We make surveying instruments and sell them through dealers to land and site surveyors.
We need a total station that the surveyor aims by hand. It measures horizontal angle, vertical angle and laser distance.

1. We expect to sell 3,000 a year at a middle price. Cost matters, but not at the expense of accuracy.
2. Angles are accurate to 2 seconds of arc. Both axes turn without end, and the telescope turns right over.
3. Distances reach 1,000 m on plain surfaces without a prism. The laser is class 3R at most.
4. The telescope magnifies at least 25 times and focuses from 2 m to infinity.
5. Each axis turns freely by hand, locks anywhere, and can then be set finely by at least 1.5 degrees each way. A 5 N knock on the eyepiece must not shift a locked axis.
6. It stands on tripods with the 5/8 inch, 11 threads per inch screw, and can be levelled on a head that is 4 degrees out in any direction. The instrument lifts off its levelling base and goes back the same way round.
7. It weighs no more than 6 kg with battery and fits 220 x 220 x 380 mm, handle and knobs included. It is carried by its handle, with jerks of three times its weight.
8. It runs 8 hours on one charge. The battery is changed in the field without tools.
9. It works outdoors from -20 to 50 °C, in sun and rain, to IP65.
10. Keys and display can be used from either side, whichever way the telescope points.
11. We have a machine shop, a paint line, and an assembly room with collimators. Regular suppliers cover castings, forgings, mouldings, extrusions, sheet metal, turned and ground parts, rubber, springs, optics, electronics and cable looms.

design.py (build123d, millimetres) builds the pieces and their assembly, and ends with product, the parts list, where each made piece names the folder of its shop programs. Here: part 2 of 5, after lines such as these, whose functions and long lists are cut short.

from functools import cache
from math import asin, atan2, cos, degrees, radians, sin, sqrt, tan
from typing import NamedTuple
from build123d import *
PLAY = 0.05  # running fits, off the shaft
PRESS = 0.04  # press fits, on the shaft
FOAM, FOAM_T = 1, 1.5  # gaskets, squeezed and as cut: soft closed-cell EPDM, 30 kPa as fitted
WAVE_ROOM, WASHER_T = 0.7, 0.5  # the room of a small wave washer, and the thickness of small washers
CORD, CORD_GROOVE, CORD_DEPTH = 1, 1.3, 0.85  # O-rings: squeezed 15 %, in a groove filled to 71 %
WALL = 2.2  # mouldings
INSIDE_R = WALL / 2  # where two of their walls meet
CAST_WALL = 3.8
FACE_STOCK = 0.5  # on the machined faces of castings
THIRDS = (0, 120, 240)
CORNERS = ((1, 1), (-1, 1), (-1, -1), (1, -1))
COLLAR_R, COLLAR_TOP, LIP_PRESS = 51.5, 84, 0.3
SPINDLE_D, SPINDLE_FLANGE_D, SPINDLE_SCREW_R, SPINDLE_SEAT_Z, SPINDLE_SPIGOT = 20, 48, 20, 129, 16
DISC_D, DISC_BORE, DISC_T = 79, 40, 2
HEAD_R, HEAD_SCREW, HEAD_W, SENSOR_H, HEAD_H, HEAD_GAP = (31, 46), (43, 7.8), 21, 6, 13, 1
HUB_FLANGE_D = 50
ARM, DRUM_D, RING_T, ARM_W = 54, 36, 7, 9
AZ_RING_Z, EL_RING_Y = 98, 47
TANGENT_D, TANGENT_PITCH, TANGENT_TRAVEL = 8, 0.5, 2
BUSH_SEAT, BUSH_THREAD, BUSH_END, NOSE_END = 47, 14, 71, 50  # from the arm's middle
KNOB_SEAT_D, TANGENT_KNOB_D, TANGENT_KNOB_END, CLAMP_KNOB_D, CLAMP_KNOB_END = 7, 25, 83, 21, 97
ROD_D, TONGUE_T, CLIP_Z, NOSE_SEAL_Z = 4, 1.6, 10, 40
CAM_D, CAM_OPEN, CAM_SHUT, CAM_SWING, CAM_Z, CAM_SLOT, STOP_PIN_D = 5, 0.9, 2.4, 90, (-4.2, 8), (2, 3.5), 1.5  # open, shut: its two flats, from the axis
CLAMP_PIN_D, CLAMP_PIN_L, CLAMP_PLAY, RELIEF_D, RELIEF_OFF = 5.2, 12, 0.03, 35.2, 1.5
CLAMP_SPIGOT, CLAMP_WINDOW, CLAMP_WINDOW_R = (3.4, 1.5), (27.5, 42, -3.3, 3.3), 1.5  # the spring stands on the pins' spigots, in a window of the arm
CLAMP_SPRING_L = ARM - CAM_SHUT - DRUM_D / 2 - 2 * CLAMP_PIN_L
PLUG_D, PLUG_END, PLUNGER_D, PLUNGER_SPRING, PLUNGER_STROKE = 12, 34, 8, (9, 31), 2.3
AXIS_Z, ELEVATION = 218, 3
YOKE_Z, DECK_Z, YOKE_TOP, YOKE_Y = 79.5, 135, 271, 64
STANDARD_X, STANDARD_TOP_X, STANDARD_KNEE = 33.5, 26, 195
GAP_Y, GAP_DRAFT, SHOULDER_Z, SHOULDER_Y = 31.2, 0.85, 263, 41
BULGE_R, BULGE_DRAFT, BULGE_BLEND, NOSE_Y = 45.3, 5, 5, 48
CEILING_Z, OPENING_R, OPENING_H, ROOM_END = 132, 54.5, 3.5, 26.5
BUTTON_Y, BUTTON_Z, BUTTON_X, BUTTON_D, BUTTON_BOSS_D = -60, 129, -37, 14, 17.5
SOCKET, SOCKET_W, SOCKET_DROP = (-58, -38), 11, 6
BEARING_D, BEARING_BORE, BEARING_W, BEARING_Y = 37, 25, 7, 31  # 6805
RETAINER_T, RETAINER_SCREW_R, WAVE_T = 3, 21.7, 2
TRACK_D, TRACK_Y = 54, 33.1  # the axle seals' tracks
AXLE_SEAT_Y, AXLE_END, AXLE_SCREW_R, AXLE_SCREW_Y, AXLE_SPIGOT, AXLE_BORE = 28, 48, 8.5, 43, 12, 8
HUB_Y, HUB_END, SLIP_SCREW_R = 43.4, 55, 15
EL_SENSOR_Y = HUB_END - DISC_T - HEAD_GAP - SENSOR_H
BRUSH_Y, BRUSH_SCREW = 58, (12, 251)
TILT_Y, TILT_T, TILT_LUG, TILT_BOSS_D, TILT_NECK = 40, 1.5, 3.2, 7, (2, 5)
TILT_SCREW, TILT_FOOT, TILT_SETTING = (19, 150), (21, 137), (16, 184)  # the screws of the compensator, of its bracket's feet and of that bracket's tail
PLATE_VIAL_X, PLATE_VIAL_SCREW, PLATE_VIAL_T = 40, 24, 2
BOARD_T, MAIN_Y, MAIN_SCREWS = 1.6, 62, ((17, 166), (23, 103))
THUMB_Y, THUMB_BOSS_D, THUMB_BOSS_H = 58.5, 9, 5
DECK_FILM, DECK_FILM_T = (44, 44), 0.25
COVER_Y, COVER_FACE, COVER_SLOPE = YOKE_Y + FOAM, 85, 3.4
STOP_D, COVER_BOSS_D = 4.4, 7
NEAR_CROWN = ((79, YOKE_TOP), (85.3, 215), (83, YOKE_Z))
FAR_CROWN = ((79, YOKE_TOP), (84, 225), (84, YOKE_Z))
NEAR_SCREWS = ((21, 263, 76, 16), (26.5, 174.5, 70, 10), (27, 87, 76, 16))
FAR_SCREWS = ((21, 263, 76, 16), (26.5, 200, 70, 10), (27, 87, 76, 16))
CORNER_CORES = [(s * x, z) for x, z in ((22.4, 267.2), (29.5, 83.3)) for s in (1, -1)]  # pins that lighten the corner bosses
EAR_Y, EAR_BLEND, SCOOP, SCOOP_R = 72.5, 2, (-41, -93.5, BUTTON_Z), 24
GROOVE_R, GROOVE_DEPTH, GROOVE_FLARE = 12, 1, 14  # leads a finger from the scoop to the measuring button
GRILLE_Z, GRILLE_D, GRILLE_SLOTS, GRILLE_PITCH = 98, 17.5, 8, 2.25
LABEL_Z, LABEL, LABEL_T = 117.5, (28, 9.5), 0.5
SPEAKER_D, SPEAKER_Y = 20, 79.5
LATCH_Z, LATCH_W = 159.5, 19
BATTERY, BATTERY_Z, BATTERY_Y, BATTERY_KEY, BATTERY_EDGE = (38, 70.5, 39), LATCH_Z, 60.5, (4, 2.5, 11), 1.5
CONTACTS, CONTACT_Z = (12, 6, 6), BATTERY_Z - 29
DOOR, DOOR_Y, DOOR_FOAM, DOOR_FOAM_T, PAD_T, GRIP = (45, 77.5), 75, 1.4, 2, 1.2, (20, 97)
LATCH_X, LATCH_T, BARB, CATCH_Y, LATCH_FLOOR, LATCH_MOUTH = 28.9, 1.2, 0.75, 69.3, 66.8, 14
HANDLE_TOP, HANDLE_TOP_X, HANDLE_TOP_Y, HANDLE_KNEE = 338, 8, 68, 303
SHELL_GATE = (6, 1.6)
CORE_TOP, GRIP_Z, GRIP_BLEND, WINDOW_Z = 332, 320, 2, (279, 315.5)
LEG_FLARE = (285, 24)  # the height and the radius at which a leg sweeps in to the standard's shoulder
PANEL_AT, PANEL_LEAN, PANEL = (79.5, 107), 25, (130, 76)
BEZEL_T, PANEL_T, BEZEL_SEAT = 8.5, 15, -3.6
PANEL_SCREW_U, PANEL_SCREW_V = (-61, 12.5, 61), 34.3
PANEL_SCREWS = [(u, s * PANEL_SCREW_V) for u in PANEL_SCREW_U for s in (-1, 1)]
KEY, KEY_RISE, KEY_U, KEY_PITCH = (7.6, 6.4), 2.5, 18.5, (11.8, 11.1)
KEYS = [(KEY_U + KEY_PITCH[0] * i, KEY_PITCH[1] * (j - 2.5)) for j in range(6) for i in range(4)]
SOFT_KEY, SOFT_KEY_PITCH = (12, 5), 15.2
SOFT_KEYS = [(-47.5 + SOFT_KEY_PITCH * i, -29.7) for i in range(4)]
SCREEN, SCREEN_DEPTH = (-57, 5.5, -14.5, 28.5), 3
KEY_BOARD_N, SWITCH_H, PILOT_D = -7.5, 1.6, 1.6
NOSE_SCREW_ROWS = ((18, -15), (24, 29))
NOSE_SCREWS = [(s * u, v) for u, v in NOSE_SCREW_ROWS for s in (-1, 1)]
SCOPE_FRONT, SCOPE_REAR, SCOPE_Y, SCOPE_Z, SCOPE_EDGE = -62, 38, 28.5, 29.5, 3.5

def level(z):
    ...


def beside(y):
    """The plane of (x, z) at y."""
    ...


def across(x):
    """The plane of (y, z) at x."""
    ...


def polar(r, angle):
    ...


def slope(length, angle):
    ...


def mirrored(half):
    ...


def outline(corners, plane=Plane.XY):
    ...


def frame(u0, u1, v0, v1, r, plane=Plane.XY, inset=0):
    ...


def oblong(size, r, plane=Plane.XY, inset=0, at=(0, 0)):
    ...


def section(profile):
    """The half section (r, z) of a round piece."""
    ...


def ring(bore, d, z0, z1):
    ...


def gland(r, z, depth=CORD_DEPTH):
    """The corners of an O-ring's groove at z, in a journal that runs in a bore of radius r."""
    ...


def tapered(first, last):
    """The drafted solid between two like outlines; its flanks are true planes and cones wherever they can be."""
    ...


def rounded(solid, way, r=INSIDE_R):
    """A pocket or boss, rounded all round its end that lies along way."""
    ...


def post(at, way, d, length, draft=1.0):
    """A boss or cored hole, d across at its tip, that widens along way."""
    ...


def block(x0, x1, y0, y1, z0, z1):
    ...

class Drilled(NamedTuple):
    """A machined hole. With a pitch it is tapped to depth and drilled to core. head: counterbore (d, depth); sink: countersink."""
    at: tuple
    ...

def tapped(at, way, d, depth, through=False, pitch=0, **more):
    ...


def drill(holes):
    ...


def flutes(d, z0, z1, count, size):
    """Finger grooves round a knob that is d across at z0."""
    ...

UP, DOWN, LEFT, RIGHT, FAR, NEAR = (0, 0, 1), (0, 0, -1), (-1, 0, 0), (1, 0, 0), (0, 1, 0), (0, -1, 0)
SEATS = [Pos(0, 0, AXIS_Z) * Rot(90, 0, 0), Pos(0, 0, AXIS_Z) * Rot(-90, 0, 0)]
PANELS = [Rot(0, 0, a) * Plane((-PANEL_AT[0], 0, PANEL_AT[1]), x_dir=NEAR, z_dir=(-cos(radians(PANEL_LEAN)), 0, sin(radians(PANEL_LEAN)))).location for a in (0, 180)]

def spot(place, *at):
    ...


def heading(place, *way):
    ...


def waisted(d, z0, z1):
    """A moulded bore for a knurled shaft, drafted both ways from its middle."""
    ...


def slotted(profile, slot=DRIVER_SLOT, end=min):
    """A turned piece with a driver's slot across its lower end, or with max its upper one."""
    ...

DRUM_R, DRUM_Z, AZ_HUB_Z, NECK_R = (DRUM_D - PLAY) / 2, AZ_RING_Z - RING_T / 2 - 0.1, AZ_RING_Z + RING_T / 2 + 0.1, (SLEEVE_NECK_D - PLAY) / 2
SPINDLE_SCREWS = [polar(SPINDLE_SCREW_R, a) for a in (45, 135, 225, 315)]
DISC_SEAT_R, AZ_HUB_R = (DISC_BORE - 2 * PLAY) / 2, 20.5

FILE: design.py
CLAMP_PIN_R, CLAMP_PIN_END = (CLAMP_PIN_D - CLAMP_PLAY) / 2, CLAMP_PIN_L + CLAMP_SPIGOT[1]
CLAMP_PIN = [(0, 0), (CLAMP_PIN_R, 0, -0.4), (CLAMP_PIN_R, CLAMP_PIN_L, -0.1), (CLAMP_SPIGOT[0] / 2, CLAMP_PIN_L), (CLAMP_SPIGOT[0] / 2, CLAMP_PIN_END, -0.4), (0, CLAMP_PIN_END)]


def make_clamp_pin():
    with BuildPart() as pin:
        revolve(section(CLAMP_PIN), Axis.Z)
    return pin.part


CLAMP_SPRING = dict(wire=1.2, outer=6, active_coils=4.25, free_length=CLAMP_SPRING_L + 1.6, fitted_length=CLAMP_SPRING_L)
RETURN_SPRING = dict(wire=0.7, outer=5.6, active_coils=16, free_length=33, fitted_length=PLUNGER_SPRING[1] - PLUNGER_SPRING[0])


def coil(wire, outer, fitted_length, **_):
    with BuildPart() as spring:
        revolve(ring(outer - 2 * wire, outer, 0, fitted_length), Axis.Z)
    return spring.part


def make_clamp_spring():
    return coil(**CLAMP_SPRING)


def make_plunger_spring():
    return coil(**RETURN_SPRING)


BUSH_Z, BUSH_STOP, KNOB_Z = 30, NOSE_END + TANGENT_TRAVEL, BUSH_END + TANGENT_TRAVEL + 0.5
TANGENT_BUSH = [(5, BUSH_Z, -0.3), (6.3, BUSH_Z, -0.5), (6.3, 39), (BUSH_THREAD / 2, 39.7), (BUSH_THREAD / 2, BUSH_SEAT - 1.6), (6.3, BUSH_SEAT - 1.6), (6.3, BUSH_SEAT), (8.5, BUSH_SEAT, -0.3),
                (8.5, 64, -0.8), (6.5, 64), (6.5, BUSH_END, -0.5), (TANGENT_D / 2, BUSH_END), (TANGENT_D / 2, BUSH_STOP), (5, BUSH_STOP)]
BUSH_FLATS = (15, 58)  # across the spanner's flats, and where they begin


def make_tangent_bush():
    with BuildPart() as bush:
        revolve(section(TANGENT_BUSH), Axis.Z)
        add([block(-10, 10, s * BUSH_FLATS[0] / 2, s * 10, BUSH_FLATS[1], BUSH_END) for s in (1, -1)], mode=Mode.SUBTRACT)
    return bush.part


CLIP_SEAT, CAM_SEAL_D = CLIP_Z + 0.7, ROD_D + 2 * CORD_DEPTH
ROD_BORES, ROD_STEP = (ROD_D + 0.4, ROD_D + 2 * PLAY), 48  # wider toward the nose, where the rod follows the cam
TANGENT_SCREW = [(3.75, ARM_W / 2), (5 - PLAY, ARM_W / 2, -0.4), *gland(5, NOSE_SEAL_Z), (5 - PLAY, NOSE_END), (3.6, NOSE_END), (3.6, NOSE_END + 1.3), (TANGENT_D / 2, NOSE_END + 1.3), (TANGENT_D / 2, KNOB_Z - 0.5),
                 (KNOB_SEAT_D / 2 + PRESS, KNOB_Z), (KNOB_SEAT_D / 2 + PRESS, TANGENT_KNOB_END, -0.5), (ROD_BORES[1] / 2, TANGENT_KNOB_END), (ROD_BORES[1] / 2, ROD_STEP), (ROD_BORES[0] / 2, ROD_STEP),
                 (ROD_BORES[0] / 2, CLIP_SEAT + CORD_GROOVE), (CAM_SEAL_D / 2, CLIP_SEAT + CORD_GROOVE), (CAM_SEAL_D / 2, CLIP_SEAT), (3.75, CLIP_SEAT)]


def make_tangent_screw():
    with BuildPart() as screw:
        revolve(section(TANGENT_SCREW), Axis.Z)
    return screw.part


def make_tangent_knob():
    r, z, end, bore = TANGENT_KNOB_D / 2, BUSH_END - 3.5, TANGENT_KNOB_END, KNOB_SEAT_D / 2
    profile = [(r - 2.7, z), (r, z), (r - 0.3, end, 1.2), *waisted(KNOB_SEAT_D, end, KNOB_Z), (bore + 2, KNOB_Z), (bore + 2.2, end - WALL, 0.8), (r - 3, end - WALL, 0.8)]
    with BuildPart() as knob:
        revolve(section(profile), Axis.Z)
        add(flutes(TANGENT_KNOB_D, z, end + 1, 24, 1.8), mode=Mode.SUBTRACT)
    return knob.part


ROD_END, KNOB_FLAT, KNOB_FLAT_Z = CLAMP_KNOB_END - WALL, 0.5, TANGENT_KNOB_END + 3
TONGUE_Z = (CAM_Z[1] - CAM_SLOT[1] + 0.5, CAM_Z[1] + 0.5)
CAM_ROD = [(0, TONGUE_Z[0]), (ROD_D / 2, TONGUE_Z[0], -0.5), (ROD_D / 2, CLIP_Z), (1.6, CLIP_Z), (1.6, CLIP_SEAT), (ROD_D / 2, CLIP_SEAT), (ROD_D / 2, ROD_END, -0.5), (0, ROD_END)]


def make_cam_rod():
    with BuildPart() as rod:
        revolve(section(CAM_ROD), Axis.Z)
        add([block(-3, 3, s * TONGUE_T / 2, s * ROD_D, *TONGUE_Z) for s in (1, -1)], mode=Mode.SUBTRACT)
        add(block(-3, 3, ROD_D / 2 - KNOB_FLAT, ROD_D, KNOB_FLAT_Z, ROD_END), mode=Mode.SUBTRACT)
    return rod.part


def make_clamp_knob():
    r, z, end, bore = CLAMP_KNOB_D / 2, TANGENT_KNOB_END + 0.2, CLAMP_KNOB_END, ROD_D / 2 + 0.02
    profile = [(r - 2.7, z), (r, z), (r - 0.25, end, 1.5), (0, end), (0, ROD_END), (bore, ROD_END), (bore + 0.11, z), (bore + 2, z), (bore + 2.2, ROD_END, 0.8), (r - 3, ROD_END, 0.8)]
    with BuildPart() as knob:
        revolve(section(profile), Axis.Z)
        add(flutes(CLAMP_KNOB_D, z, end + 1, 20, 1.8), mode=Mode.SUBTRACT)
        add(tapered(*(frame(-2, 2, ROD_D / 2 - KNOB_FLAT + play, 2.8, 0, level(h)) for h, play in ((KNOB_FLAT_Z + 0.5, 0.1), (ROD_END, 0.02)))))
    return knob.part


PLUG_MOUTH = -12
PLUNGER_HOUSING = [(0, -PLUG_END), (PLUG_D / 2, -PLUG_END, -0.6), (PLUG_D / 2, -PLUG_END + 6.5), (5.3, -PLUG_END + 7.2), (5.3, PLUG_MOUTH, -0.4), (PLUNGER_D / 2, PLUG_MOUTH, -0.3), (PLUNGER_D / 2, -PLUNGER_SPRING[1]),
                   (0, -PLUNGER_SPRING[1])]
PLUG_HOLES = [Drilled((s * 3.3, 0, -PLUG_END), UP, 1.3, 1.3) for s in (1, -1)]


def make_plunger_housing():
    """Screwed in flush: on the standard by its pin holes, and inside the yoke by the slot in its mouth, through the tangent bush's hole."""
    with BuildPart() as housing:
        add(slotted(PLUNGER_HOUSING, end=max))
        drill(PLUG_HOLES)
    return housing.part


PLUNGER_END = PLUNGER_STROKE - PLUNGER_SPRING[1]  # it bottoms in its housing, and so stops the tangent screw
PLUNGER = [(3, PLUNGER_END), ((PLUNGER_D - PLAY) / 2, PLUNGER_END, -0.3), ((PLUNGER_D - PLAY) / 2, -ARM_W / 2, -0.7), (0, -ARM_W / 2), (0, -PLUNGER_SPRING[0]), (3, -PLUNGER_SPRING[0])]


def make_plunger():
    with BuildPart() as plunger:
        revolve(section(PLUNGER), Axis.Z)
    return plunger.part


# ---------------------------------------------------------------- yoke
def standard_corners(side=0, top=0, bottom=0, radius=0):
    """The outline of a standard and its cover, set in at the sides, the top and the bottom."""
    lean = degrees(atan2(STANDARD_X - STANDARD_TOP_X, YOKE_TOP - STANDARD_KNEE))
    return mirrored([(STANDARD_X - side, YOKE_Z + bottom, max(3 - bottom, 1.5)), (STANDARD_X - side, STANDARD_KNEE - slope(side, lean / 2), 700 - side),
                     (STANDARD_TOP_X - side / cos(radians(lean)) + slope(top, lean), YOKE_TOP - top, radius)])


def gap_y(z):
    return GAP_Y + slope(z - DECK_Z, GAP_DRAFT)


def gap_outline(x, wall=0):
    """The room of the telescope; with wall, the inner walls of the standards and the deck as well."""
    half = [(gap_y(DECK_Z - wall) + wall, DECK_Z - wall, 1.4 + wall), (gap_y(SHOULDER_Z) + wall, SHOULDER_Z - 0.4 * wall, 6), (SHOULDER_Y + 4 + 1.4 * wall, YOKE_TOP + 4), (SHOULDER_Y + 5 + 1.4 * wall, YOKE_TOP + 40)]
    return outline(mirrored(half), across(x))


def nose_x(z):
    """The sloping faces that carry the panels."""
    return PANEL_AT[0] - (PANEL_T + FOAM) / cos(radians(PANEL_LEAN)) - slope(z - PANEL_AT[1], PANEL_LEAN)


def standard(side):
    with BuildPart() as column:
        extrude(outline(standard_corners(), beside(side * YOKE_Y)), 40, dir=(0, -side, 0))
        if side < 0:
            add(post((0, -YOKE_Y + 40, AXIS_Z), NEAR, 2 * (BULGE_R - slope(40, BULGE_DRAFT)), 40, BULGE_DRAFT))
            fillet([e for e in column.edges() if abs(e.center().Y + YOKE_Y - 20) < 2 and e.geom_type != GeomType.LINE], BULGE_BLEND)
        extrude(outline(mirrored([(gap_y(0), 0), (gap_y(300), 300)]), across(0)), 60, both=True, mode=Mode.SUBTRACT)
        inner = min(column.faces().filter_by(GeomType.PLANE), key=lambda f: abs(f.center().Y))
        fillet([e for e in inner.edges() if e.center().Z < YOKE_TOP - 1], 2.5)
        add(block(-50, 50, -70, 70, 0, DECK_Z - 10), mode=Mode.SUBTRACT)
    return column.part


@cache
def yoke_skin():
    shoulder, tip = DECK_Z + 2, nose_x(YOKE_Z)
    quarter = [(80, NOSE_Y - 0.7), (STANDARD_X, NOSE_Y + 0.5, 6), (STANDARD_X, YOKE_Y)]
    plan = mirrored([(x, -y, *r) for x, y, *r in reversed(quarter)] + quarter)
    with BuildPart() as lower:
        extrude(outline(plan, level(YOKE_Z)), 70, dir=UP)
        fillet([e for e in lower.edges().group_by(Axis.Z)[0] if 1 < abs(e.center().Y) < YOKE_Y - 1], 3)
        extrude(outline(mirrored([(tip + slope(1, PANEL_LEAN), YOKE_Z - 1), (nose_x(shoulder - 0.6), shoulder - 0.6), (STANDARD_X - 4, shoulder)]), beside(0)), 70, both=True, mode=Mode.INTERSECT)
    with BuildPart() as yoke:
        add([lower.part, standard(-1), standard(1)])
        extrude(gap_outline(0), 90, both=True, mode=Mode.SUBTRACT)
        # bosses of the elevation tangent screw and of the measuring button
        add(post((BUSH_SEAT, EL_RING_Y, AXIS_Z - ARM), LEFT, 19, BUSH_SEAT - STANDARD_X + 1, 2))
        add(post((BUSH_SEAT, EL_RING_Y, AXIS_Z - ARM), LEFT, BUSH_THREAD - 1.8, BUSH_SEAT - STANDARD_X + 5.5, -2), mode=Mode.SUBTRACT)
        add(post((BUTTON_X, BUTTON_Y, BUTTON_Z), RIGHT, BUTTON_BOSS_D, -STANDARD_X - BUTTON_X - 0.2, 3))
        add(post((BUTTON_X + 1, BUTTON_Y, BUTTON_Z), RIGHT, BUTTON_BOSS_D, 4, 3) & block(-50, 0, -YOKE_Y, 0, YOKE_Z, YOKE_TOP))
    return yoke.part


def boss_outline(x, z, d, plane=Plane.XY):
    """Of a boss that is tied to the nearest front or rear wall, and in a corner to both walls."""
    way, low, high = x / abs(x), z - d / 2 - 15 * (z < YOKE_Z + 12), z + d / 2 + 15 * (z > YOKE_TOP - 12)
    return outline([(x - way * d / 2, low, d / 2 - 0.05), (way * 40, low), (way * 40, high), (x - way * d / 2, high, d / 2 - 0.05)], plane)


def wall_boss(x, z, tip, root, d, draft=1):
    """Along y, d across at its tip."""
    return tapered(boss_outline(x, z, d, beside(tip)), boss_outline(x, z, d + 2 * slope(abs(tip - root), draft), beside(root)))


def cover_screws(rows):
    return [(s * x, z, seat, length) for x, z, seat, length in rows for s in (1, -1)]


RETAINER_Y = BEARING_Y + BEARING_W + WAVE_T  # the encoder's side is located by a spacer, the clamp's side sprung; a knock ends after 0.4 mm, with the hub on its retainer
TILT_SCREWS, TILT_FEET = mirrored([TILT_SCREW]), mirrored([TILT_FOOT])
TILT_BOSSES = [*((x, TILT_Y, z) for x, z in TILT_FEET), (TILT_SETTING[0], TILT_Y - WAVE_ROOM, TILT_SETTING[1])]
PLATE_VIAL_SCREWS = [(PLATE_VIAL_X, s * PLATE_VIAL_SCREW) for s in (-1, 1)]
EL_HEAD_SCREWS = [(s * HEAD_SCREW[1], AXIS_Z + t * HEAD_SCREW[0]) for s, t in CORNERS]
MAIN_HOLES = [(s * x, z) for x, z in MAIN_SCREWS for s in (1, -1)]


@cache
def yoke_side_room(side):
    """The hollow of a standard, open to its cover and, under the deck, to the middle of the yoke"""
    inward, draft = (0, -side, 0), slope(YOKE_Y - ROOM_END, 1.3)
    rim = lambda y, more: outline(standard_corners(CAST_WALL + more, 5.5 + more, CAST_WALL + more, 2), beside(side * y))
    with BuildPart() as room:
        add(tapered(rim(YOKE_Y, 0), rim(ROOM_END, draft)))
        if side < 0:
            add(post((0, -24, AXIS_Z), NEAR, 2 * (BULGE_R - CAST_WALL - slope(40, BULGE_DRAFT)), 40, BULGE_DRAFT))
        extrude(gap_outline(0, 3), 60, both=True, mode=Mode.SUBTRACT)
        boss = lambda x, z, tip, d: post((x, side * tip, z), inward, d, tip - 30, 2)
        rib = lambda x, z, tip, size, r: tapered(*(oblong(size, r, beside(side * y), inset, (x, z)) for y, inset in ((tip, 0), (30, -slope(tip - 30, 2)))))
        bosses = [boss(0, AXIS_Z, RETAINER_Y + FACE_STOCK, 52), rib(0, AXIS_Z, RETAINER_Y - 1.5, (60, 26), 2)]
        bosses += [wall_boss(x, z, side * YOKE_Y, side * 20, COVER_BOSS_D) for x, z, *_ in cover_screws(NEAR_SCREWS if side < 0 else FAR_SCREWS)]
        if side < 0:
            bosses += [boss(x, z, EL_SENSOR_Y + FACE_STOCK, 5.5) for x, z in EL_HEAD_SCREWS]
            bosses += [rib(x, z + 5, EL_SENSOR_Y - 0.5, (4, 10), 1) for x, z in EL_HEAD_SCREWS if z > AXIS_Z]
            bosses += [boss(x, z, MAIN_Y, 5.5) if z > DECK_Z else wall_boss(x, z, -MAIN_Y, -20, 5.5) for x, z in MAIN_HOLES]
        else:
            bosses += [boss(s * BRUSH_SCREW[0], BRUSH_SCREW[1], BRUSH_Y, 5.5) for s in (1, -1)] + [boss(x, z, y + FACE_STOCK, TILT_BOSS_D) for x, y, z in TILT_BOSSES]
            pad = lambda y, r: frame(-40, -PLUG_END + 7 + r - 9, AXIS_Z - ARM - r, AXIS_Z - ARM + r, 1.5, beside(y))
            bosses.append(tapered(pad(EL_RING_Y + 9, 9), pad(30, 9.7)))
        add(bosses, mode=Mode.SUBTRACT)
        add([post((0, side * 28, AXIS_Z), (0, side, 0), BEARING_D - 2.1, 14, 2.5), *(post((x, side * (YOKE_Y - 10), z), (0, side, 0), 2.8, 10, 2) for x, z in CORNER_CORES)])
    return room.part


@cache
def yoke_nose_room(end):
    """The hollow behind a panel"""
    mouth, inner = 78, ROOM_END
    draft = slope(mouth - inner, 1.2)
    rib = lambda y0, y1, z0, z1, tip=mouth: tapered(frame(y0, y1, z0, z1, 1.5, across(end * tip)), frame(y0, y1, z0, z1, 1.5, across(end * inner), -slope(tip - inner, 1.2)))
    wide = NOSE_Y - 3.6
    with BuildPart() as room:
        add(tapered(*(frame(-wide, wide, YOKE_Z + 3, CEILING_Z, 3, across(end * x), inset) for x, inset in ((mouth, 0), (inner, draft)))))
        ribs = [rib(s * u - 2.6, s * u + 2.6, *span) for s in (1, -1) for (u, _), span in zip(NOSE_SCREW_ROWS, ((YOKE_Z, 90), (120.5, DECK_Z + 5)))]
        ribs.append(rib(-HEAD_W / 2, HEAD_W / 2, SPINDLE_SEAT_Z - FACE_STOCK, DECK_Z + 5, HEAD_R[1] + 1.5))
        if end > 0:
            ribs += [rib(-PLUG_END + 0.4, -PLUG_END + 6, YOKE_Z, AZ_RING_Z + 8.5, ARM + 8.5), rib(42, 50, AZ_RING_Z - 9, AZ_RING_Z + 9, ARM + 9)]
        add(ribs, mode=Mode.SUBTRACT)
    return room.part


@cache
def yoke_bottom_room():
    """The well of the azimuth bearing, with the pads of spindle, read heads and plate vial under the deck"""
    pad_z = SPINDLE_SEAT_Z - FACE_STOCK
    with BuildPart() as room:
        revolve(section([(0, YOKE_Z), (OPENING_R - FACE_STOCK, YOKE_Z), (OPENING_R - FACE_STOCK - 0.15, YOKE_Z + 6), (47.5, CEILING_Z + 0.3), (0, CEILING_Z + 0.3)]), Axis.Z)
        add([post((0, 0, pad_z), UP, SPINDLE_FLANGE_D + 2, 6, 5), *(post((*at, DECK_Z - 8), UP, 6, 7, 5) for at in PLATE_VIAL_SCREWS)], mode=Mode.SUBTRACT)
        add([tapered(*(frame(*sorted((s * 37, s * 55)), -HEAD_W / 2, HEAD_W / 2, 2, level(z), inset) for z, inset in ((pad_z, 0), (pad_z + 6, -0.5)))) for s in (1, -1)], mode=Mode.SUBTRACT)
        add(post((0, 0, SPINDLE_SEAT_Z + 2.5), DOWN, SPINDLE_SPIGOT - 1.5, 4, 5))
    return room.part


def thumb_bosses():
    """They locate the handle, and keep its screws' holes blind"""
    return [post((0, s * THUMB_Y, YOKE_TOP + THUMB_BOSS_H), DOWN, THUMB_BOSS_D, THUMB_BOSS_H, 2) for s in (1, -1)]


def thumb_cores():
    return [post((0, s * THUMB_Y, YOKE_TOP + THUMB_BOSS_H - 7.5), UP, 3, 7.5, 2) for s in (1, -1)]


@cache
def yoke_casting():
    with BuildPart() as yoke:
        add(yoke_skin())
        add(thumb_bosses())
        add(thumb_cores(), mode=Mode.SUBTRACT)
        for room in (yoke_side_room(-1), yoke_side_room(1), yoke_nose_room(-1), yoke_nose_room(1), yoke_bottom_room()):
            add(room, mode=Mode.SUBTRACT)
    return yoke.part


RETAINER_SCREWS = [polar(RETAINER_SCREW_R, a) for a in (45, 135, 225, 315)]
YOKE_HOLES = [
    *(tapped((x, side * YOKE_Y, z), (0, -side, 0), 2.5, 6) for side, rows in ((-1, NEAR_SCREWS), (1, FAR_SCREWS)) for x, z, *_ in cover_screws(rows)),
    *(tapped((x, side * RETAINER_Y, AXIS_Z + z), (0, -side, 0), 3, 8.2, True) for side in (-1, 1) for x, z in RETAINER_SCREWS),
    *(tapped((x, -EL_SENSOR_Y, z), FAR, 2, 4) for x, z in EL_HEAD_SCREWS),
    *(tapped((x, -MAIN_Y, z), FAR, 2.5, 6) for x, z in MAIN_HOLES),
    *(tapped((s * BRUSH_SCREW[0], BRUSH_Y, BRUSH_SCREW[1]), NEAR, 2, 4.5) for s in (1, -1)),
    *(tapped((x, y, z), NEAR, 3, 5.3 + y - TILT_Y) for x, y, z in TILT_BOSSES),
    *(tapped((*at, DECK_Z), DOWN, 2.5, 4.5) for at in PLATE_VIAL_SCREWS),
    *(tapped((s * HEAD_SCREW[0], t * HEAD_SCREW[1], SPINDLE_SEAT_Z), UP, 2, 4) for s, t in CORNERS),
    *(Drilled((*at, DECK_Z), DOWN, 3.4, DECK_Z - SPINDLE_SEAT_Z, sink=6.9) for at in SPINDLE_SCREWS),
    *(tapped((0, s * THUMB_Y, YOKE_TOP + THUMB_BOSS_H), DOWN, 5, 6.3) for s in (1, -1)),
    *(tapped(spot(panel, u, v, -PANEL_T - FOAM), heading(panel, *DOWN), 3, 6.5) for panel in PANELS for u, v in NOSE_SCREWS),
    tapped((ARM, BUSH_SEAT, AZ_RING_Z), NEAR, BUSH_THREAD, 6, True, 1),
    tapped((ARM, -PLUG_END + 6.5, AZ_RING_Z), NEAR, PLUG_D, 7, True, 1),
    tapped((BUSH_SEAT, EL_RING_Y, AXIS_Z - ARM), LEFT, BUSH_THREAD, BUSH_SEAT - STANDARD_X + 5, True, 1),
    tapped((-STANDARD_X, EL_RING_Y, AXIS_Z - ARM), RIGHT, PLUG_D, 7.5, True, 1),
    tapped((BUTTON_X, BUTTON_Y, BUTTON_Z), RIGHT, 5, 8, True, 0.5),
    tapped((*SOCKET, YOKE_Z), UP, 7, 4, True, 0.5),
]
BUSH_SPOT_D = 18


@cache
def make_yoke():
    with BuildPart() as yoke:
        add(yoke_casting())
        # both bearing seats in line, the seals' tracks, and the faces that carry retainers, read heads, compensator and spindle
        cuts = [post((0, -45, AXIS_Z), FAR, BEARING_D, 90, 0), post((0, 0, SPINDLE_SEAT_Z - 1), UP, SPINDLE_SPIGOT, 4, 0), post((ARM, BUSH_SEAT, AZ_RING_Z), FAR, BUSH_SPOT_D, 3, 0)]
        cuts += [post((0, side * RETAINER_Y, AXIS_Z), (0, side, 0), 53, 1, 0) for side in (1, -1)]
        cuts += [post((0, -TRACK_Y, AXIS_Z), FAR, TRACK_D, 2 * TRACK_Y, 0), post((0, 0, YOKE_Z), UP, 2 * OPENING_R, OPENING_H, 0)]
        cuts += [post(at, FAR, TILT_BOSS_D + 1, 1, 0) for at in TILT_BOSSES]
        cuts += [post((x, -EL_SENSOR_Y, z), NEAR, 6, 1, 0) for x, z in EL_HEAD_SCREWS]
        cuts += [post((0, 0, SPINDLE_SEAT_Z), DOWN, 52, 1, 0), block(-50, 50, -14, 14, SPINDLE_SEAT_Z - 2, SPINDLE_SEAT_Z)]
        add(cuts, mode=Mode.SUBTRACT)
        drill(YOKE_HOLES)
    return yoke.part


def make_deck_film():
    """Seals the heads of the spindle's screws"""
    with BuildPart() as film:
        extrude(oblong(DECK_FILM, 4), DECK_FILM_T, dir=UP)
    return film.part


TILT_BODY, TILT_PAD = (30, 25, 5), 4  # the compensator's width, and how far it reaches under and over its screws; half of a foot or lug
BRACKET_THREADS = [tapped((*at, TILT_T), DOWN, 3, TILT_T, True) for at in TILT_SCREWS]


def bracket_blank():
    (x, z), (neck, length), (tail, tip) = TILT_FOOT, TILT_NECK, TILT_SETTING
    inner, outer, root, arch = TILT_BODY[0] / 2 + 0.5, x + 3, z + TILT_PAD + length, TILT_SCREW[1] + TILT_BODY[2] + 0.5
    leg = [(inner, arch, 1), (inner, root, 0.5), (x - neck / 2, root, 0.8), (x - neck / 2, z + TILT_PAD, 0.8), (x - TILT_PAD, z + TILT_PAD, 0.5), (x - TILT_PAD, z - TILT_PAD, 1), (x + TILT_PAD, z - TILT_PAD, 1),
           (x + TILT_PAD, z + TILT_PAD, 0.5), (x + neck / 2, z + TILT_PAD, 0.8), (x + neck / 2, root, 0.8), (outer, root, 0.5), (outer, arch + 5.5, 1)]
    arm = [(tail + 5, arch + 5.5, 1), (tail + 5, tip + 5, 4), (tail - 5, tip + 5, 4), (tail - 5, arch + 5.5, 2)]
    with BuildSketch() as blank:
        add(outline([*leg, *arm, *mirrored(leg)[len(leg):]]))
        with Locations(*TILT_FEET, TILT_SETTING):
            Circle(1.7, mode=Mode.SUBTRACT)
    return blank.sketch.face()


def make_compensator_bracket():
    """A flexure: its feet are clamped, and the plate that carries the compensator hinges on two necks. The screw at the end of its tail draws it onto a wave washer,
    and tilts it by 35 minutes a turn and 12 each way, with 4 N and 100 MPa in the necks"""
    with BuildPart() as bracket:
        extrude(bracket_blank(), TILT_T, dir=UP)
        drill(BRACKET_THREADS)
    return bracket.part


RETAINER_HOLES = [Drilled((*at, RETAINER_T), DOWN, 3.4, RETAINER_T, sink=6.9) for at in RETAINER_SCREWS]


def make_bearing_retainer():
    with BuildPart() as retainer:
        revolve(ring(32, 52.5, 0, RETAINER_T), Axis.Z)
        drill(RETAINER_HOLES)
    return retainer.part


def make_bearing_spacer():
    with BuildPart() as spacer:
        revolve(ring(31, BEARING_D - 0.3, 0, WAVE_T), Axis.Z)
    return spacer.part


AXLE_END_D = 24
AXLE = [(AXLE_BORE / 2, AXLE_SEAT_Y - 2), ((AXLE_SPIGOT - PLAY) / 2, AXLE_SEAT_Y - 2, -0.4), ((AXLE_SPIGOT - PLAY) / 2, AXLE_SEAT_Y), (14, AXLE_SEAT_Y, -0.3), (14, BEARING_Y), (BEARING_BORE / 2 + 0.005, BEARING_Y),
        (BEARING_BORE / 2 + 0.005, BEARING_Y + BEARING_W + 0.3), ((AXLE_END_D - PLAY) / 2, BEARING_Y + BEARING_W + 1), ((AXLE_END_D - PLAY) / 2, AXLE_END, -0.4), (AXLE_BORE / 2, AXLE_END)]
AXLE_SCREWS, HUB_SCREWS = ([polar(AXLE_SCREW_R, a + turn) for a in THIRDS] for turn in (0, 60))
AXLE_HOLES = [*(Drilled((*at, AXLE_END), DOWN, 2.7, AXLE_END - AXLE_SEAT_Y, head=(5, AXLE_END - AXLE_SCREW_Y)) for at in AXLE_SCREWS), *(tapped((*at, AXLE_END), DOWN, 2.5, 5.5) for at in HUB_SCREWS)]


def make_stub_axle():
    with BuildPart() as axle:
        revolve(section(AXLE), Axis.Z)
        drill(AXLE_HOLES)
    return axle.part


HUB_FLANGE_Y, HUB_SCREW_Y = EL_RING_Y + RING_T / 2 + 0.1, HUB_END - 3
AXLE_HUB = [(AXLE_END_D / 2, HUB_Y, -0.4), (DRUM_R, HUB_Y, -0.4), (DRUM_R, HUB_FLANGE_Y), (HUB_FLANGE_D / 2 - 0.5, HUB_FLANGE_Y, -0.3), (HUB_FLANGE_D / 2 - 0.5, HUB_END - DISC_T), (DISC_SEAT_R, HUB_END - DISC_T),
            (DISC_SEAT_R, HUB_END, -0.3), (AXLE_BORE / 2, HUB_END), (AXLE_BORE / 2, AXLE_END), (AXLE_END_D / 2, AXLE_END)]
SLIP_SCREWS = [polar(SLIP_SCREW_R, a) for a in THIRDS]
AXLE_HUB_HOLES = [*(Drilled((*at, HUB_END), DOWN, 2.7, HUB_END - AXLE_END, head=(5, HUB_END - HUB_SCREW_Y)) for at in HUB_SCREWS), *(tapped((*at, HUB_END), DOWN, 2, 4.5) for at in SLIP_SCREWS)]


def make_axle_hub():
    """Near side: carries the code disc. Far side: the clamp's drum, and the seat of the slip ring"""
    with BuildPart() as hub:
        revolve(section(AXLE_HUB), Axis.Z)
        drill(AXLE_HUB_HOLES)
    return hub.part


AXLE_LIP = (TRACK_D / 2 - 1.2, TRACK_Y + LIP_PRESS - 0.55)
AXLE_SEAL = [(19, SCOPE_Y), (22.2, SCOPE_Y), (22.2, SCOPE_Y + 0.6), AXLE_LIP, (AXLE_LIP[0] - 0.6, TRACK_Y + LIP_PRESS), (21.4, SCOPE_Y + 1), (19, SCOPE_Y + 1)]


def make_axle_seal():
    """A thin greased lip on a machined track, outside the retainer's holes. With the bearings, the two drag 0.04 N m, which keeps the balanced telescope where it is put"""
    with BuildPart() as seal:
        revolve(section(AXLE_SEAL), Axis.Z)
    return seal.part

# ---------------------------------------------------------------- side covers
def cover_body(side, wall=0):
    """The outside of a cover, or with wall its inside."""
    (top_y, top_z), (crest_y, crest_z), (low_y, low_z) = NEAR_CROWN if side < 0 else FAR_CROWN
    reach = COVER_FACE + 1
    rim = lambda y, lean, ends: outline(standard_corners(wall + lean, wall + ends, wall + ends, 0), beside(side * y))
    crown = [(60, low_z - 1), (low_y - 6, low_z - 1), (low_y - wall, low_z + 5 + 0.4 * wall, 6 - wall), (crest_y - wall, crest_z, 420), (top_y - wall, top_z), (60, top_z)]
    with BuildPart() as body:
        add(tapered(rim(COVER_Y, 0, 0), rim(reach, COVER_SLOPE, 0.4)))
        extrude(outline([(side * y, *rest) for y, *rest in crown], across(0)), 50, both=True, mode=Mode.INTERSECT)
        face_edges = [e for e in body.edges() if abs(e.center().Y) > top_y - wall - 1]
        sides, top = [e for e in face_edges if abs(e.center().X) > 5], [e for e in face_edges if e.center().Z > YOKE_TOP - wall - 1]
        fillet(sides + top, INSIDE_R) if wall else fillet(sides, 2.4)
        if side < 0:
            ear = [(0, COVER_Y), (BULGE_R - wall, COVER_Y), (BULGE_R - 1.2 - wall, EAR_Y - wall, max(3.2 - wall, INSIDE_R)), (0, EAR_Y - wall)]
            add(SEATS[0] * Solid.revolve(section(ear), 360, Axis.Z))
            if not wall:
                fillet([e for e in body.edges().filter_by(GeomType.LINE) if abs(e.center().Y + EAR_Y) < 0.01], EAR_BLEND)
            add(Pos(SCOOP) * Rot(90, 0, 0) * Solid.make_sphere(SCOOP_R + wall), mode=Mode.SUBTRACT)
            add(post((GROOVE_DEPTH - GROOVE_R - STANDARD_X, -YOKE_Y, BUTTON_Z), NEAR, 2 * (GROOVE_R + wall), COVER_FACE - YOKE_Y, GROOVE_FLARE), mode=Mode.SUBTRACT)
            if wall:
                fillet(body.faces().filter_by(GeomType.SPHERE).sort_by(SortBy.AREA)[-1].edges(), INSIDE_R)
    return body.part


def rooted(boss, y):
    """A boss that stands inward from the far cover's wall at y, with its root rounded, and a patch of that wall."""
    section = (boss & Face.make_rect(1000, 1000, beside(y))).face()
    joined = boss + Solid.extrude(Face(section.outer_wire().offset_2d(INSIDE_R + 0.2)), (0, 1, 0))
    wall = next(face for face in joined.faces() if abs(face.center().Y - y) < 1e-6 and face.inner_wires())
    return joined.fillet(INSIDE_R, wall.inner_wires()[0].edges())


def door_recess(wall=0):
    """The seat of the battery door, a finger's room at each end of the pack, and in each edge the well of a latch; with wall, their outside."""
    well = lambda size, r, y, at=0: tapered(*(oblong(size, r, beside(h), -wall - more, (at, BATTERY_Z)) for h, more in ((y, 0), (COVER_FACE, slope(COVER_FACE - y, 1)))))
    floor, inside = max(LATCH_FLOOR - wall, COVER_Y), LATCH_X - LATCH_T - 1.5
    seats = [well((DOOR[0] + 0.5, DOOR[1] + 0.5), 5, DOOR_Y - wall), well(GRIP, 6, DOOR_Y - wall)]
    bridge = well((2 * LATCH_X - 1, LATCH_W), 0, DOOR_Y - wall)
    if wall:
        return [*(rooted(seat, FAR_CROWN[1][0] - wall) for seat in seats), bridge, *(well((12, LATCH_W), 0, floor, s * (inside + 6)) for s in (1, -1))]
    return [*(rounded(seat, NEAR) for seat in seats), bridge] + [room for s in (1, -1) for room in (well((LATCH_X + 0.1 - inside, LATCH_W), 0, floor, s * (LATCH_X + 0.1 + inside) / 2), well((12, LATCH_MOUTH), 0, floor, s * (inside + 7)), catch_window(s))]


def catch_window(side):
    """Under the two cheeks that a latch's barb catches; it is open to the edge for a slide"""
    return tapered(*(frame(LATCH_FLOOR - more, CATCH_Y + more, BATTERY_Z - LATCH_W / 2 - more, BATTERY_Z + LATCH_W / 2 + more, 0, across(side * x)) for x, more in ((LATCH_X, 0), (LATCH_X + 6, 0.08))))


def battery_room():
    """The pack's pocket; a rib at its upper end lets the pack in one way only"""
    width, high, deep = BATTERY_KEY
    end = BATTERY_Z + BATTERY[1] / 2
    with BuildPart() as room:
        add(rounded(tapered(*(oblong(BATTERY[:2], 3, beside(y), inset, (0, BATTERY_Z)) for y, inset in ((BATTERY_Y, -0.2), (COVER_FACE, -0.6)))), NEAR))
        add(tapered(*(frame(-width / 2, width / 2, end - high, end + 3, 0, beside(y), inset) for y, inset in ((BATTERY_Y, 0.3), (BATTERY_Y + deep - 0.5, 0.5)))), mode=Mode.SUBTRACT)
        extrude(oblong(CONTACTS[:2], 0.5, beside(BATTERY_Y), at=(0, CONTACT_Z)), WALL, dir=NEAR)
    return room.part


def cover_stops(side):
    """The screws draw these feet onto the yoke, and so squeeze the gasket by a third."""
    return [Pos(x, side * YOKE_Y, z) * Rot(-90 * side, 0, 0) * tube(2.8, STOP_D, 0, FOAM) for x, z, *_ in cover_screws(NEAR_SCREWS if side < 0 else FAR_SCREWS)]


def cover_skin(side):
    """With all that is formed from outside: screw wells, and grille or battery pocket."""
    out = (0, side, 0)
    with BuildPart() as skin:
        add(cover_body(side))
        screws = cover_screws(NEAR_SCREWS if side < 0 else FAR_SCREWS)
        add([post((x, side * seat, z), out, 5.3, 20, 1) for x, z, seat, _ in screws], mode=Mode.SUBTRACT)
        add([post((x, side * COVER_Y, z), out, 2.8, seat - COVER_Y + 1, 0.6) for x, z, seat, _ in screws], mode=Mode.SUBTRACT)
        if side < 0:
            rows = [GRILLE_PITCH * (k - (GRILLE_SLOTS - 1) / 2) for k in range(GRILLE_SLOTS)]
            slots = [((GRILLE_D ** 2 - 4 * z ** 2) ** 0.5, z) for z in rows]
            add([tapered(*(oblong((length + more, 0.8 + more), 0.35, beside(-y), at=(0, GRILLE_Z + z)) for y, more in ((SPEAKER_Y, 0), (COVER_FACE, 0.14)))) for length, z in slots], mode=Mode.SUBTRACT)
            # seat of the type plate, and the mark to which the instrument's height is taped
            extrude(oblong(LABEL, 0.6, beside(-83.2), -0.2, (0, LABEL_Z)), 3, dir=NEAR, mode=Mode.SUBTRACT)
            add([block(s * 2.5, s * 17, -83.9, -87, AXIS_Z - 0.5, AXIS_Z + 0.5) for s in (1, -1)] + [post((0, -83.9, AXIS_Z), NEAR, 1.4, 3, 10)], mode=Mode.SUBTRACT)
        else:
            add([*door_recess(), battery_room()], mode=Mode.SUBTRACT)
    return skin.part


def battery_pocket_outside():
    return rounded(tapered(*(oblong(BATTERY[:2], 3, beside(y), inset, (0, BATTERY_Z)) for y, inset in ((BATTERY_Y - WALL, -2.2), (COVER_FACE, -2.7)))), NEAR, INSIDE_R + WALL)


def cover_room(side):
    out = (0, side, 0)
    with BuildPart() as room:
        add(cover_body(side, WALL))
        for tip, d in ((0, COVER_BOSS_D), (1, 8.2)):
            add([wall_boss(x, z, side * (seat - 2 if tip else COVER_Y), side * COVER_FACE, d) for x, z, seat, _ in cover_screws(NEAR_SCREWS if side < 0 else FAR_SCREWS)], mode=Mode.SUBTRACT)
        add([post((x, side * (COVER_Y + 10), z), (0, -side, 0), 2.6, 12, 1) for x, z in CORNER_CORES])
        if side < 0:
            add(post((0, -SPEAKER_Y, GRILLE_Z), out, SPEAKER_D + 3, 6, 2), mode=Mode.SUBTRACT)
            fillet(room.edges(Select.LAST).filter_by(GeomType.ELLIPSE), INSIDE_R)
            add(post((0, -SPEAKER_Y - 1.2, GRILLE_Z), FAR, GRILLE_D + 0.6, 2, 2))
        else:
            add([*door_recess(WALL), rooted(battery_pocket_outside(), DOOR_Y - WALL)], mode=Mode.SUBTRACT)
    return room.part


def make_near_cover():
    with BuildPart() as cover:
        add(cover_skin(-1))
        add(cover_room(-1), mode=Mode.SUBTRACT)
        add(cover_stops(-1))
    return cover.part


def battery_pocket():
    """The pocket stands past the cover's rim, into the standard."""
    with BuildPart() as pocket:
        add(battery_pocket_outside())
        add(block(-30, 30, COVER_Y, COVER_FACE, YOKE_Z, YOKE_TOP), mode=Mode.SUBTRACT)
        add(battery_room(), mode=Mode.SUBTRACT)
    return pocket.part


def make_far_cover():
    with BuildPart() as cover:
        add(cover_skin(1))
        add(cover_room(1), mode=Mode.SUBTRACT)
        add([battery_pocket(), *cover_stops(1)])
    return cover.part


def cover_gasket(side):
    """It lies on the screws' bosses too and grips the cover's feet, and so closes round each screw."""
    screws = [(x, z) for x, z, *_ in cover_screws(NEAR_SCREWS if side < 0 else FAR_SCREWS)]
    with BuildPart() as gasket:
        with BuildSketch():
            for inset, mode in ((0.1, Mode.ADD), (2.9, Mode.SUBTRACT)):
                with BuildSketch(mode=mode):
                    add(outline(standard_corners(inset, inset, inset, 0.8)))
                    if side < 0:
                        with Locations((0, AXIS_Z)):
                            Circle(BULGE_R - inset)
                    if mode == Mode.SUBTRACT:
                        add([boss_outline(*at, COVER_BOSS_D) for at in screws], mode=Mode.SUBTRACT)
            with Locations(*screws):
                Circle(STOP_D / 2, mode=Mode.SUBTRACT)
        extrude(amount=FOAM_T)
    return gasket.part


def make_near_gasket():
    return cover_gasket(-1)


def make_far_gasket():
    return cover_gasket(1)


DOOR_RIM = DOOR_Y + DOOR_FOAM
DOOR_H, CATCH_Z, LATCH_TIP = FAR_CROWN[1][0] - DOOR_RIM, CATCH_Y - DOOR_RIM, LATCH_FLOOR + 0.4 - DOOR_RIM
DOOR_UNDER = DOOR_H - WALL
DOOR_ROOF = BATTERY_Y + BATTERY[2] + PAD_T - 0.4 - DOOR_RIM  # over the pack, whose pad is squeezed by 0.4
LATCH_FACE = [(LATCH_X, CATCH_Z), (LATCH_X - slope(DOOR_H - CATCH_Z, 3), DOOR_H)]


def make_battery_door():
    """A cup that houses the pack's outer layer of cells, and whose rim squeezes the gasket with 14 N. Finger and thumb press its two latches in by 0.7 mm, with about 12 N, and lift it off."""
    inner = LATCH_X - LATCH_T
    latches = mirrored([(inner - 0.8, DOOR_UNDER, 0.6), (inner, LATCH_TIP), (LATCH_X - 0.1, LATCH_TIP), (LATCH_X + BARB, CATCH_Z - 0.3), (LATCH_X + BARB, CATCH_Z), LATCH_FACE[0], (*LATCH_FACE[1], 0.8)])
    with BuildPart() as door:
        extrude(outline(latches, beside(0)), LATCH_W / 2, both=True)
        extrude(outline(mirrored([(LATCH_W / 2 - 0.5, LATCH_TIP), (LATCH_W / 2 - 0.2, DOOR_UNDER), (LATCH_W / 2 - 0.2, DOOR_H)]), across(0)), 40, both=True, mode=Mode.INTERSECT)
        add(tapered(oblong(DOOR, 4.8, inset=0.1), oblong(DOOR, 4.8, level(DOOR_UNDER))))
        add(rounded(tapered(oblong(DOOR, 4.8, level(DOOR_UNDER)), oblong(DOOR, 4.8, level(DOOR_ROOF + WALL), 0.35)), UP, 2.4))
        add(rounded(tapered(oblong(DOOR, 4.8, inset=WALL - 0.1), oblong(DOOR, 4.8, level(DOOR_ROOF), WALL + 0.35)), UP), mode=Mode.SUBTRACT)
    return door.part


def make_door_gasket():
    with BuildPart() as gasket:
        with BuildSketch():
            add(oblong(DOOR, 4.8, inset=0.3))
            add(oblong(BATTERY[:2], 3, inset=-0.6), mode=Mode.SUBTRACT)
        extrude(amount=DOOR_FOAM_T)
    return gasket.part


def make_battery_pad():
    """Holds the pack on its contacts with 6 N"""
    with BuildPart() as pad:
        extrude(oblong((10, 20), 2), PAD_T, dir=UP)
    return pad.part


def make_type_plate():
    with BuildPart() as plate:
        extrude(oblong(LABEL, 0.6), LABEL_T, dir=UP)
    return plate.part


# ---------------------------------------------------------------- handle
def handle_body(wall=0):
    side = mirrored([(STANDARD_TOP_X - wall, YOKE_TOP), (20 - wall, HANDLE_KNEE, 150), (HANDLE_TOP_X - 1 - wall * 1.05, HANDLE_TOP + 1)])
    front = mirrored([(NEAR_CROWN[0][0] - wall, YOKE_TOP), (75.3 - wall, HANDLE_KNEE, 250), (HANDLE_TOP_Y - 0.8 * wall, HANDLE_TOP - 2 - wall, 3.5 - wall), (0, HANDLE_TOP + 1 - wall, 900)])
    with BuildPart() as body:
        extrude(outline(side, beside(0)), 90, both=True)
        extrude(outline(front, across(0)), 40, both=True, mode=Mode.INTERSECT)
        fillet([e for e in body.edges() if e.center().Z > YOKE_TOP + 1 and abs(e.center().X) > 3], INSIDE_R if wall else 2.2)
    return body.part


def handle_split(wall=0):
    """All that belongs to the grey core's side of the seam."""
    half = [(YOKE_Y - wall, YOKE_TOP), (61.5 - wall, HANDLE_KNEE, 250), (56.5 - wall, CORE_TOP - wall, 3)]
    return Solid.extrude(outline(mirrored(half), across(-40)), (80, 0, 0))


def window_outline(y, more=0):
    low, high = WINDOW_Z
    return outline(mirrored([(13 + 1.3 * more, low - more, 2.5 + more), (3.2 + 0.75 * more, high + more, 3.4 + more)]), beside(y))


def handle_window(side):
    return tapered(window_outline(side * 46, -0.5), window_outline(side * 82, 0.5))


def handle_bevel(side):
    """The bevelled mouth of a window in the shell, which leans with the leg; a short land blunts its inner lip."""
    lean = lambda y: Plane((0, side * (y + slope(300, 8.5)), 0), x_dir=RIGHT, z_dir=(0, -1, -side * slope(1, 8.5)))
    low, high = (z / cos(radians(8.5)) for z in WINDOW_Z)
    mouth = lambda y, more: outline(mirrored([(13 + 1.3 * more, low - more, 2.5 + more), (3.2 + 0.75 * more, high + more, 3.4 + more)]), lean(y))
    lip = mouth(73.5, 1.4)
    return tapered(mouth(70.5, 1.3), lip) + tapered(lip, mouth(77, 2.8))


def make_handle_shell():
    with BuildPart() as shell:
        add(handle_body())
        # a flat land at the foot of the far leg, on which the gate is cut clear of the cover
        half, high = SHELL_GATE[0] / 2 + 0.5, SHELL_GATE[1] + 0.3
        extrude(outline(mirrored([(half + 0.5, YOKE_TOP), (half, YOKE_TOP + high)]), beside(NEAR_CROWN[0][0])), WALL / 2, dir=NEAR)
        add([handle_body(WALL), handle_split()], mode=Mode.SUBTRACT)
        add([handle_bevel(s) for s in (1, -1)], mode=Mode.SUBTRACT)
    return shell.part


def handle_opening(x):
    grow = slope(abs(x), 1.5)
    half = [(SHOULDER_Y + grow, YOKE_TOP - 2), (SHOULDER_Y + grow, YOKE_TOP + 1), (55.3 + grow, LEG_FLARE[0], LEG_FLARE[1]), (54.6 + grow, HANDLE_KNEE + 3, 120), (50.5 + grow, CORE_TOP + 2)]
    return outline(mirrored(half), across(x))


def hand_room(side):
    """One half of the opening between the legs, less the grip that is blended into them."""
    with BuildPart() as room:
        add(tapered(handle_opening(0), handle_opening(side * 30)))
        extrude(outline(mirrored([(12, GRIP_Z, 10.5), (12, CORE_TOP + 5)]), beside(0)), 60, both=True, mode=Mode.SUBTRACT)
        fillet([e for e in room.edges() if abs(e.center().Y) > 49 and e.center().Z > GRIP_Z - 0.1 and 0.1 < abs(e.center().X) < 12.5], GRIP_BLEND)
    return room.part


def grip_hollow():
    return tapered(oblong((12, 106), 3, level(CORE_TOP)), oblong((12, 106), 3, level(GRIP_Z + 3.5), 1.2))


def sole_pockets():
    pocket = lambda size, r, at, depth: tapered(*(oblong(size, r, level(YOKE_TOP + z), inset, at) for z, inset in ((0, 0), (depth, slope(depth, 3)))))
    soles = [pocket((14, 11.5), 2, (s * 14.5, t * 55), 4.8) + pocket((6.4, 5), 2, (s * 17.5, t * 57.8), LEG_FLARE[0] + 1 - YOKE_TOP) for s, t in CORNERS]
    return [*soles, *(pocket((THUMB_BOSS_D + 1, 20), 4.8, (0, s * (THUMB_Y + 5)), THUMB_BOSS_H + 0.3) for s in (1, -1))]


HANDLE_HOLES = [Drilled((0, s * THUMB_Y, YOKE_TOP + THUMB_BOSS_H + 0.3), UP, 5.3, WINDOW_Z[0] - YOKE_TOP - THUMB_BOSS_H + 0.4) for s in (1, -1)]


@cache
def handle_casting():
    with BuildPart() as legs:
        add(handle_split())
        add([hand_room(s) for s in (1, -1)], mode=Mode.SUBTRACT)
        add(handle_body(), mode=Mode.INTERSECT)
    with BuildPart() as liners:
        add([tapered(window_outline(s * 57.6, 2.6), window_outline(s * 82, 2)) for s in (1, -1)])
        add(handle_body(WALL + 0.1), mode=Mode.INTERSECT)
    with BuildPart() as core:
        add([legs.part, liners.part])
        add([grip_hollow(), handle_window(1), handle_window(-1), *sole_pockets()], mode=Mode.SUBTRACT)
    return core.part


def make_handle_core():
    with BuildPart() as core:
        add(handle_casting())
        drill(HANDLE_HOLES)
    return core.part


THUMB_SEAT = WINDOW_Z[0] + 0.3 - YOKE_TOP
THUMB_SCREW = [(0, 0), (2.5, 0, -0.6), (2.5, THUMB_BOSS_H + 1), (2, THUMB_BOSS_H + 1), (2, THUMB_SEAT), (4, THUMB_SEAT), (4, THUMB_SEAT + 2.5), (5.2, THUMB_SEAT + 2.5, -0.5), (5.2, THUMB_SEAT + 12, 1.2), (0, THUMB_SEAT + 12)]


def make_thumb_screw():
    with BuildPart() as screw:
        revolve(section(THUMB_SCREW), Axis.Z)
    return screw.part


# ---------------------------------------------------------------- panels
ALL_KEYS = [*((at, KEY) for at in KEYS), *((at, SOFT_KEY) for at in SOFT_KEYS)]
FACE_T, MAT_T, MAT_SQUEEZE, KEY_PLAY, WINDOW_T = 2, 0.8, 0.4, 0.3, 1
HOUSING_N, MAT_N = -BEZEL_T - FOAM, KEY_BOARD_N + SWITCH_H + KEY_PLAY + MAT_T
PAD_R, BEZEL_FOOT_D, KEY_BOSS_D, KEY_BOSS_STEP_D = 3.4, 4.2, 4.3, 6.4
SEAL_U, SEAL_V, SEAL_R, RIM_W, FENCE_W = (-56.6, 11.5, 60.5), (33.8, -25), 4.2, 1, 1.4  # the key mat's seal, and its distance from the screws


def key_outline(at, size, n, more=0):
    return oblong(size, size[1] / 2 - 0.05, level(n), -more, at)


def past_screws(v, r, end):
    """Along the lower edge at -v, and at 45 degrees round the middle and the right-hand screw, r from them, as far as u = end."""
    (_, middle, right), inner = PANEL_SCREW_U, r - PANEL_SCREW_V
    far, near = r * sqrt(2) + v - PANEL_SCREW_V, r * (sqrt(2) - 1)
    return [(middle - far, -v), (middle - near, inner), (middle + near, inner), (middle + far, -v), (right - far, -v), (right - near, inner), (end, inner)]


def seal_line(n, more=0):
    """The closed line along which the key mat is sealed, outside every key hole; more sets it outward."""
    (left, waist, right), (edge, arm) = SEAL_U, SEAL_V
    lower = past_screws(edge + more, SEAL_R - more, right + more)
    upper = [(u, -v) for u, v in reversed(lower[2:])]
    return outline([(left - more, -edge - more), *lower, *upper, (waist - more, upper[-1][1]), (waist - more, arm + more), (left - more, arm + more)], level(n))


def screen_mouth():
    u0, u1, v0, v1 = SCREEN
    return tapered(frame(u0, u1, v0, v1, 1, level(-SCREEN_DEPTH)), frame(u0 - 1.5, u1 + 1.5, v0 - 4.5, v1 + 1.5, 1.5))


def corner_pads(room, n0, n1):
    """Bosses of the six screws, which grow from the wall; n0 is their free end."""
    pads = []
    for u, v in PANEL_SCREWS:
        su, sv = (u > 20) - (u < -20), 1 if v > 0 else -1
        span = (*sorted((u - PAD_R * su, u + 9 * su) if su else (u - PAD_R, u + PAD_R)), *sorted((v - PAD_R * sv, v + 9 * sv)))
        pads.append(tapered(frame(*span, PAD_R - 0.1, level(n0)), frame(*span, PAD_R - 0.1, level(n1), -0.15)))
    return room.cut(*pads)


def bezel_skin():
    with BuildPart() as skin:
        add(tapered(oblong(PANEL, 3.5, level(-BEZEL_T)), oblong(PANEL, 3.5, inset=0.25)))
        fillet(skin.edges().group_by(Axis.Z)[-1], 0.8)
        add([screen_mouth(), *(tapered(key_outline(at, size, -FACE_T, 0.25), key_outline(at, size, 0, 0.3)) for at, size in ALL_KEYS)], mode=Mode.SUBTRACT)
        # a groove leads from each soft key to the screen
        add([tapered(*(oblong((1, 5.2), 0.4, level(n), inset, (u, v + 7.2)) for n, inset in ((-0.6, 0.05), (0, 0)))) for u, v in SOFT_KEYS], mode=Mode.SUBTRACT)
        add([post((*at, BEZEL_SEAT), UP, 4.5, 4, 1) for at in PANEL_SCREWS], mode=Mode.SUBTRACT)
        add([post((*at, -BEZEL_T), UP, 2.3, 6, 0.6) for at in PANEL_SCREWS], mode=Mode.SUBTRACT)
    return skin.part
